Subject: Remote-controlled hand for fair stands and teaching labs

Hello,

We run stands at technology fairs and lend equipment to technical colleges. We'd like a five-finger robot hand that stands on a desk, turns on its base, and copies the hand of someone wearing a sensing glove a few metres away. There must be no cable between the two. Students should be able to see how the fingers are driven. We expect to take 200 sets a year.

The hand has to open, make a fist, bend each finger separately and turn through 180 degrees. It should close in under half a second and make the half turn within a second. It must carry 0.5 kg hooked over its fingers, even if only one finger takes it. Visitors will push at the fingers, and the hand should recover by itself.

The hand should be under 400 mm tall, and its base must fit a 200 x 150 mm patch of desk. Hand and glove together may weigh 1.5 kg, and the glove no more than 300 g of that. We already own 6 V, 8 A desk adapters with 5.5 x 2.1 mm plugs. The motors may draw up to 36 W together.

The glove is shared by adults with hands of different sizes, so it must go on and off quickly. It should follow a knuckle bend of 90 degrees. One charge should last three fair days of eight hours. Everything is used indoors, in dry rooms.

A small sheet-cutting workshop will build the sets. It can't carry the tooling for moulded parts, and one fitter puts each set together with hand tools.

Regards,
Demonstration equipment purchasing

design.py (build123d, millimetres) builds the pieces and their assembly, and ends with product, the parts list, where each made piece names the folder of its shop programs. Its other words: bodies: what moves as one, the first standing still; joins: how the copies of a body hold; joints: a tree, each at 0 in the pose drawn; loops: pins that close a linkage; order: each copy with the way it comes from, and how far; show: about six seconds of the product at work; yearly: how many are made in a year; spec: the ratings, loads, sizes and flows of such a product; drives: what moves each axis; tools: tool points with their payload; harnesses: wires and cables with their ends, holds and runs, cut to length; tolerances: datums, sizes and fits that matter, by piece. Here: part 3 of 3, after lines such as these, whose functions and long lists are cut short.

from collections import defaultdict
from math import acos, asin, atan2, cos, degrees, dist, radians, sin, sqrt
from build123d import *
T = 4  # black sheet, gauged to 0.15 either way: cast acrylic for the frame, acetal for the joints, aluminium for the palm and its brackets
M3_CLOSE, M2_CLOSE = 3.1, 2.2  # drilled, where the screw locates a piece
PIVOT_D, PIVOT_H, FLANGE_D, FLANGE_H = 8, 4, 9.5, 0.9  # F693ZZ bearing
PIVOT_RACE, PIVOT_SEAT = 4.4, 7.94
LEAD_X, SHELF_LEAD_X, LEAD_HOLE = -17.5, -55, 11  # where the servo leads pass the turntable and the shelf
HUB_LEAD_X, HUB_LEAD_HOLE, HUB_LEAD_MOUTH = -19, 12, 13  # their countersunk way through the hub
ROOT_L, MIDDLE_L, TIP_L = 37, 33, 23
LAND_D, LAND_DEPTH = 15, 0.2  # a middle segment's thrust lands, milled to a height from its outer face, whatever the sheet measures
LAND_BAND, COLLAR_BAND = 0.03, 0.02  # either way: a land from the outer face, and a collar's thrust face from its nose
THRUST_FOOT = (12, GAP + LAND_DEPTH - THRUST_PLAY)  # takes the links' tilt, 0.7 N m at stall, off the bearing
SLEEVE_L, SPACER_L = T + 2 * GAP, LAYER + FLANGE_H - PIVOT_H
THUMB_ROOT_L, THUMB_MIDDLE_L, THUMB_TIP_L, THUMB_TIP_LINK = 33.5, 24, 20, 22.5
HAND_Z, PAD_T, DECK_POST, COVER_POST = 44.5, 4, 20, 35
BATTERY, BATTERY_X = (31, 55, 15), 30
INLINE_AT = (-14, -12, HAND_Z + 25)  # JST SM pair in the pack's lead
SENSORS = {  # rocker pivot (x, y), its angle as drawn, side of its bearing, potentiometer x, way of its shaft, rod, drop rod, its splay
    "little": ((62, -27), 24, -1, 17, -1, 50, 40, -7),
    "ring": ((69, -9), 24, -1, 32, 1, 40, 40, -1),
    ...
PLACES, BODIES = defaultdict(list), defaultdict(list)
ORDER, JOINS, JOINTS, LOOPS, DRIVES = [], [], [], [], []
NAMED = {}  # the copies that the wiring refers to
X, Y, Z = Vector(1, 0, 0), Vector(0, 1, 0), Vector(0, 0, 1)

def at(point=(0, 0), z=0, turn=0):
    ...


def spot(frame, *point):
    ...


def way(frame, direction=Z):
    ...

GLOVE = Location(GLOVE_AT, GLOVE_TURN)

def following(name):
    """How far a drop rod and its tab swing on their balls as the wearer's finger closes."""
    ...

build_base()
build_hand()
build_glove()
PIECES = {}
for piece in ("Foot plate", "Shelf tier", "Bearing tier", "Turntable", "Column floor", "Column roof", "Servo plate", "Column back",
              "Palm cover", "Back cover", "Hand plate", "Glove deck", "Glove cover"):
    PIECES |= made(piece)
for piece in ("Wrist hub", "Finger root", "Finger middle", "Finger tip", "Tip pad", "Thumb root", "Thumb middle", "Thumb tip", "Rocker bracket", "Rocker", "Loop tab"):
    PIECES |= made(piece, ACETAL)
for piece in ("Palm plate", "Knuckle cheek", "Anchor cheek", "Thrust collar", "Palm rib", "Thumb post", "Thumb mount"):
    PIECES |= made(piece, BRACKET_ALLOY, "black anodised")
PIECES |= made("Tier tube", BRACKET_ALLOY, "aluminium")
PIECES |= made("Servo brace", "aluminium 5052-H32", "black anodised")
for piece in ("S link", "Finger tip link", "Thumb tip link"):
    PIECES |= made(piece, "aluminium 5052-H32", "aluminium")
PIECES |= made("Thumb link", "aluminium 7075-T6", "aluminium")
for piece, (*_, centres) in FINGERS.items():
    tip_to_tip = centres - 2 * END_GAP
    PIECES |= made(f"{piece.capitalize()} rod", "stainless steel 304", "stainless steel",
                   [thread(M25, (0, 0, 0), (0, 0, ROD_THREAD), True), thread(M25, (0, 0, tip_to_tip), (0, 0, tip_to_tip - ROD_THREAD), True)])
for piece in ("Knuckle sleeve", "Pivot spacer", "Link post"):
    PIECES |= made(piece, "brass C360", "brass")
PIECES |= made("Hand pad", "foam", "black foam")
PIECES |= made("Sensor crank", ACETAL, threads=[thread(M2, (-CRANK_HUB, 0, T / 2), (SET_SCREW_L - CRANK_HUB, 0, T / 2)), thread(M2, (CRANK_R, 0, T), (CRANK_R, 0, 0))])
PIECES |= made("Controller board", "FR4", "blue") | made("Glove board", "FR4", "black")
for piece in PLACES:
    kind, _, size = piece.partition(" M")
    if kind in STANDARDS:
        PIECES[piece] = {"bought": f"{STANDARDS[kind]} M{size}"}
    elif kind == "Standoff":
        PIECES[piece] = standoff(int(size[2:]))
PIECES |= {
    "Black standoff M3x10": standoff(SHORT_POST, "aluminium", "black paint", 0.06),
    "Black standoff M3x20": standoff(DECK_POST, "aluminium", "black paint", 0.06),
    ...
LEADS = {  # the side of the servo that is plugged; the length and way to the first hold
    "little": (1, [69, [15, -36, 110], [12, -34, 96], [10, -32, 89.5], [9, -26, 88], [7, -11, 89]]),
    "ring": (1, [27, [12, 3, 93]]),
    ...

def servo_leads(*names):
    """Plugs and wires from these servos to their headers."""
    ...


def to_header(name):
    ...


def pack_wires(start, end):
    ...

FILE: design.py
HARNESSES = [
    {"name": "Finger leads", **servo_leads(*SENSORS),
     "holds": {"floor": {"at": [-7, 0, 93], "along": [-1, 0, 0]},
               "turntable": {"tie": NAMED["turntable post"], "at": [LEAD_X, 2, 77], "along": [0, 0, -1]},
               "shelf": {"tie": NAMED["shelf post"], "at": [SHELF_LEAD_X, 2, 50], "along": [0, 0, 1]}},
     "runs": [*({"via": [name, *LEADS[name][1], "floor"], "dressed": True} for name in SENSORS), ["floor", 21, "turntable"],
              {"via": ["turntable", 120, [HUB_LEAD_X, 0, 56], [HUB_LEAD_X, 0, 30], [-37, 0, 16], [SHELF_LEAD_X + 1, 0, 30], "shelf"],
               "cover": "braid"},  # the loop that lets the wrist turn
              *(["shelf", 50, *to_header(name)] for name in SENSORS)]},
    {"name": "Wrist lead", **servo_leads("wrist"),
     "holds": {"post": {"tie": "Standoff M3x30-2", "at": [-34.8, 34.8, 27], "along": [0, 0, 1]}},
     "runs": [["wrist", *LEADS["wrist"][1], "post", 90, [-40, 39, 42], [-47, 31, 68], [-60, 15, 81], "wrist header"]]},
    {"name": "Supply lead",  # the end of the bought adapter's own cord
     "ends": {"jack": {"board": "Controller board-1", "ref": "J1", "out": [-1, 0, 0], "amps": 8},  # 8 A pair: plug PP3-002AH in jack PJ-063AH
              "adapter": {"by": "open", "at": [-170, 90, 2], "out": [0, -1, 0]}},
     "runs": [["jack", 150, [-135, 22, 48], [-160, 45, 8], "adapter"]],
     "cables": [{"kind": "2x0.75 DC cable", "d": 4, "from": "jack", "to": "adapter", "cores": [["VIN", "1", "1", "red", 6], ["GND", "2", "2", "black", 6]]}]},
    {"name": "Battery lead",
     "ends": {"pack": {"on": "Battery-1", "by": "lead", "at": spot(GLOVE, BATTERY_X - 8, -BATTERY[1] / 2, HAND_Z + 11), "out": way(GLOVE, -Y), "row": way(GLOVE)},
              "plug": {"by": "JST SM 2", "at": spot(GLOVE, *INLINE_AT), "out": way(GLOVE, -Y), "row": way(GLOVE), "mates": "Glove lead.socket"}},
     "runs": [["pack", 65, *(spot(GLOVE * at(z=HAND_Z), *p) for p in ((14, -39, 13), (-6, -37, 22))), "plug"]],
     "wires": pack_wires("pack", "plug")},
    {"name": "Glove lead",
     "ends": {"socket": {"by": "JST SM 2", "at": spot(GLOVE, *INLINE_AT), "out": way(GLOVE, Y), "row": way(GLOVE), "mates": "Battery lead.plug"},
              "board": {"board": "Glove board-1", "ref": "J1"}},
     "runs": [["socket", 30, "board"]],
     "wires": pack_wires("socket", "board")},
]

RANGES = {j["name"]: j.get("range") for j in JOINTS}


def gesture(*bent, wrist=0):
    """The wearer bends these fingers and rolls the wrist; the hand follows."""
    move = {"wrist": wrist}
    for name in SENSORS:
        shuts_at = 1 if name in ("little", "ring", "thumb") else 0
        move[name] = RANGES[name][shuts_at if name in bent else 1 - shuts_at]
        move[f"glove {name} rocker"] = RANGES[f"glove {name} rocker"][0] if name in bent else 0
        move |= {ball: angle if name in bent else 0 for ball, angle in following(name).items()}
    return {"move": move, "seconds": 1.2}


THRUST_R = (PIVOT_D + THRUST_FOOT[0]) / 4


def land_bands(length):
    """A middle segment's thrust lands, held from the face on which the bearings' flanges seat."""
    return {"datums": [[0, THRUST_R, T], [0, 0, T / 2], [length, 0, T / 2]],
            "features": [{"at": [x, THRUST_R, LAND_DEPTH], "place": LAND_BAND} for x in (0, length)]}


TOLERANCES = {
    "Finger middle": land_bands(MIDDLE_L),
    "Thumb middle": land_bands(THUMB_MIDDLE_L),
    "Thrust collar": {"datums": [[0, (M3_CLOSE + PIVOT_RACE) / 4, SPACER_L]], "features": [{"at": [0, THRUST_R, THRUST_FOOT[1]], "place": COLLAR_BAND}]},
}

product = {
    "name": "Teleoperated five-finger robot hand with sensing glove",
    "yearly": 200,
    "pieces": PIECES,
    "bodies": dict(BODIES),
    "joins": JOINS,
    "joints": JOINTS,
    "loops": LOOPS,
    "drives": DRIVES,
    "tools": [{"on": "Finger middle-3", "at": spot(PLACES["Finger middle"][2], MIDDLE_L / 2, -5, T / 2), "payload_kg": 0.5}],
    "harnesses": HARNESSES,
    "tolerances": TOLERANCES,
    "spec": {"grams": 1136, "volts": 6, "watts": 36},
    "order": ORDER,
    "show": [gesture(), gesture(*SENSORS), gesture("little", "ring", "thumb", wrist=-60), gesture("middle", "ring", wrist=50), gesture()],
}
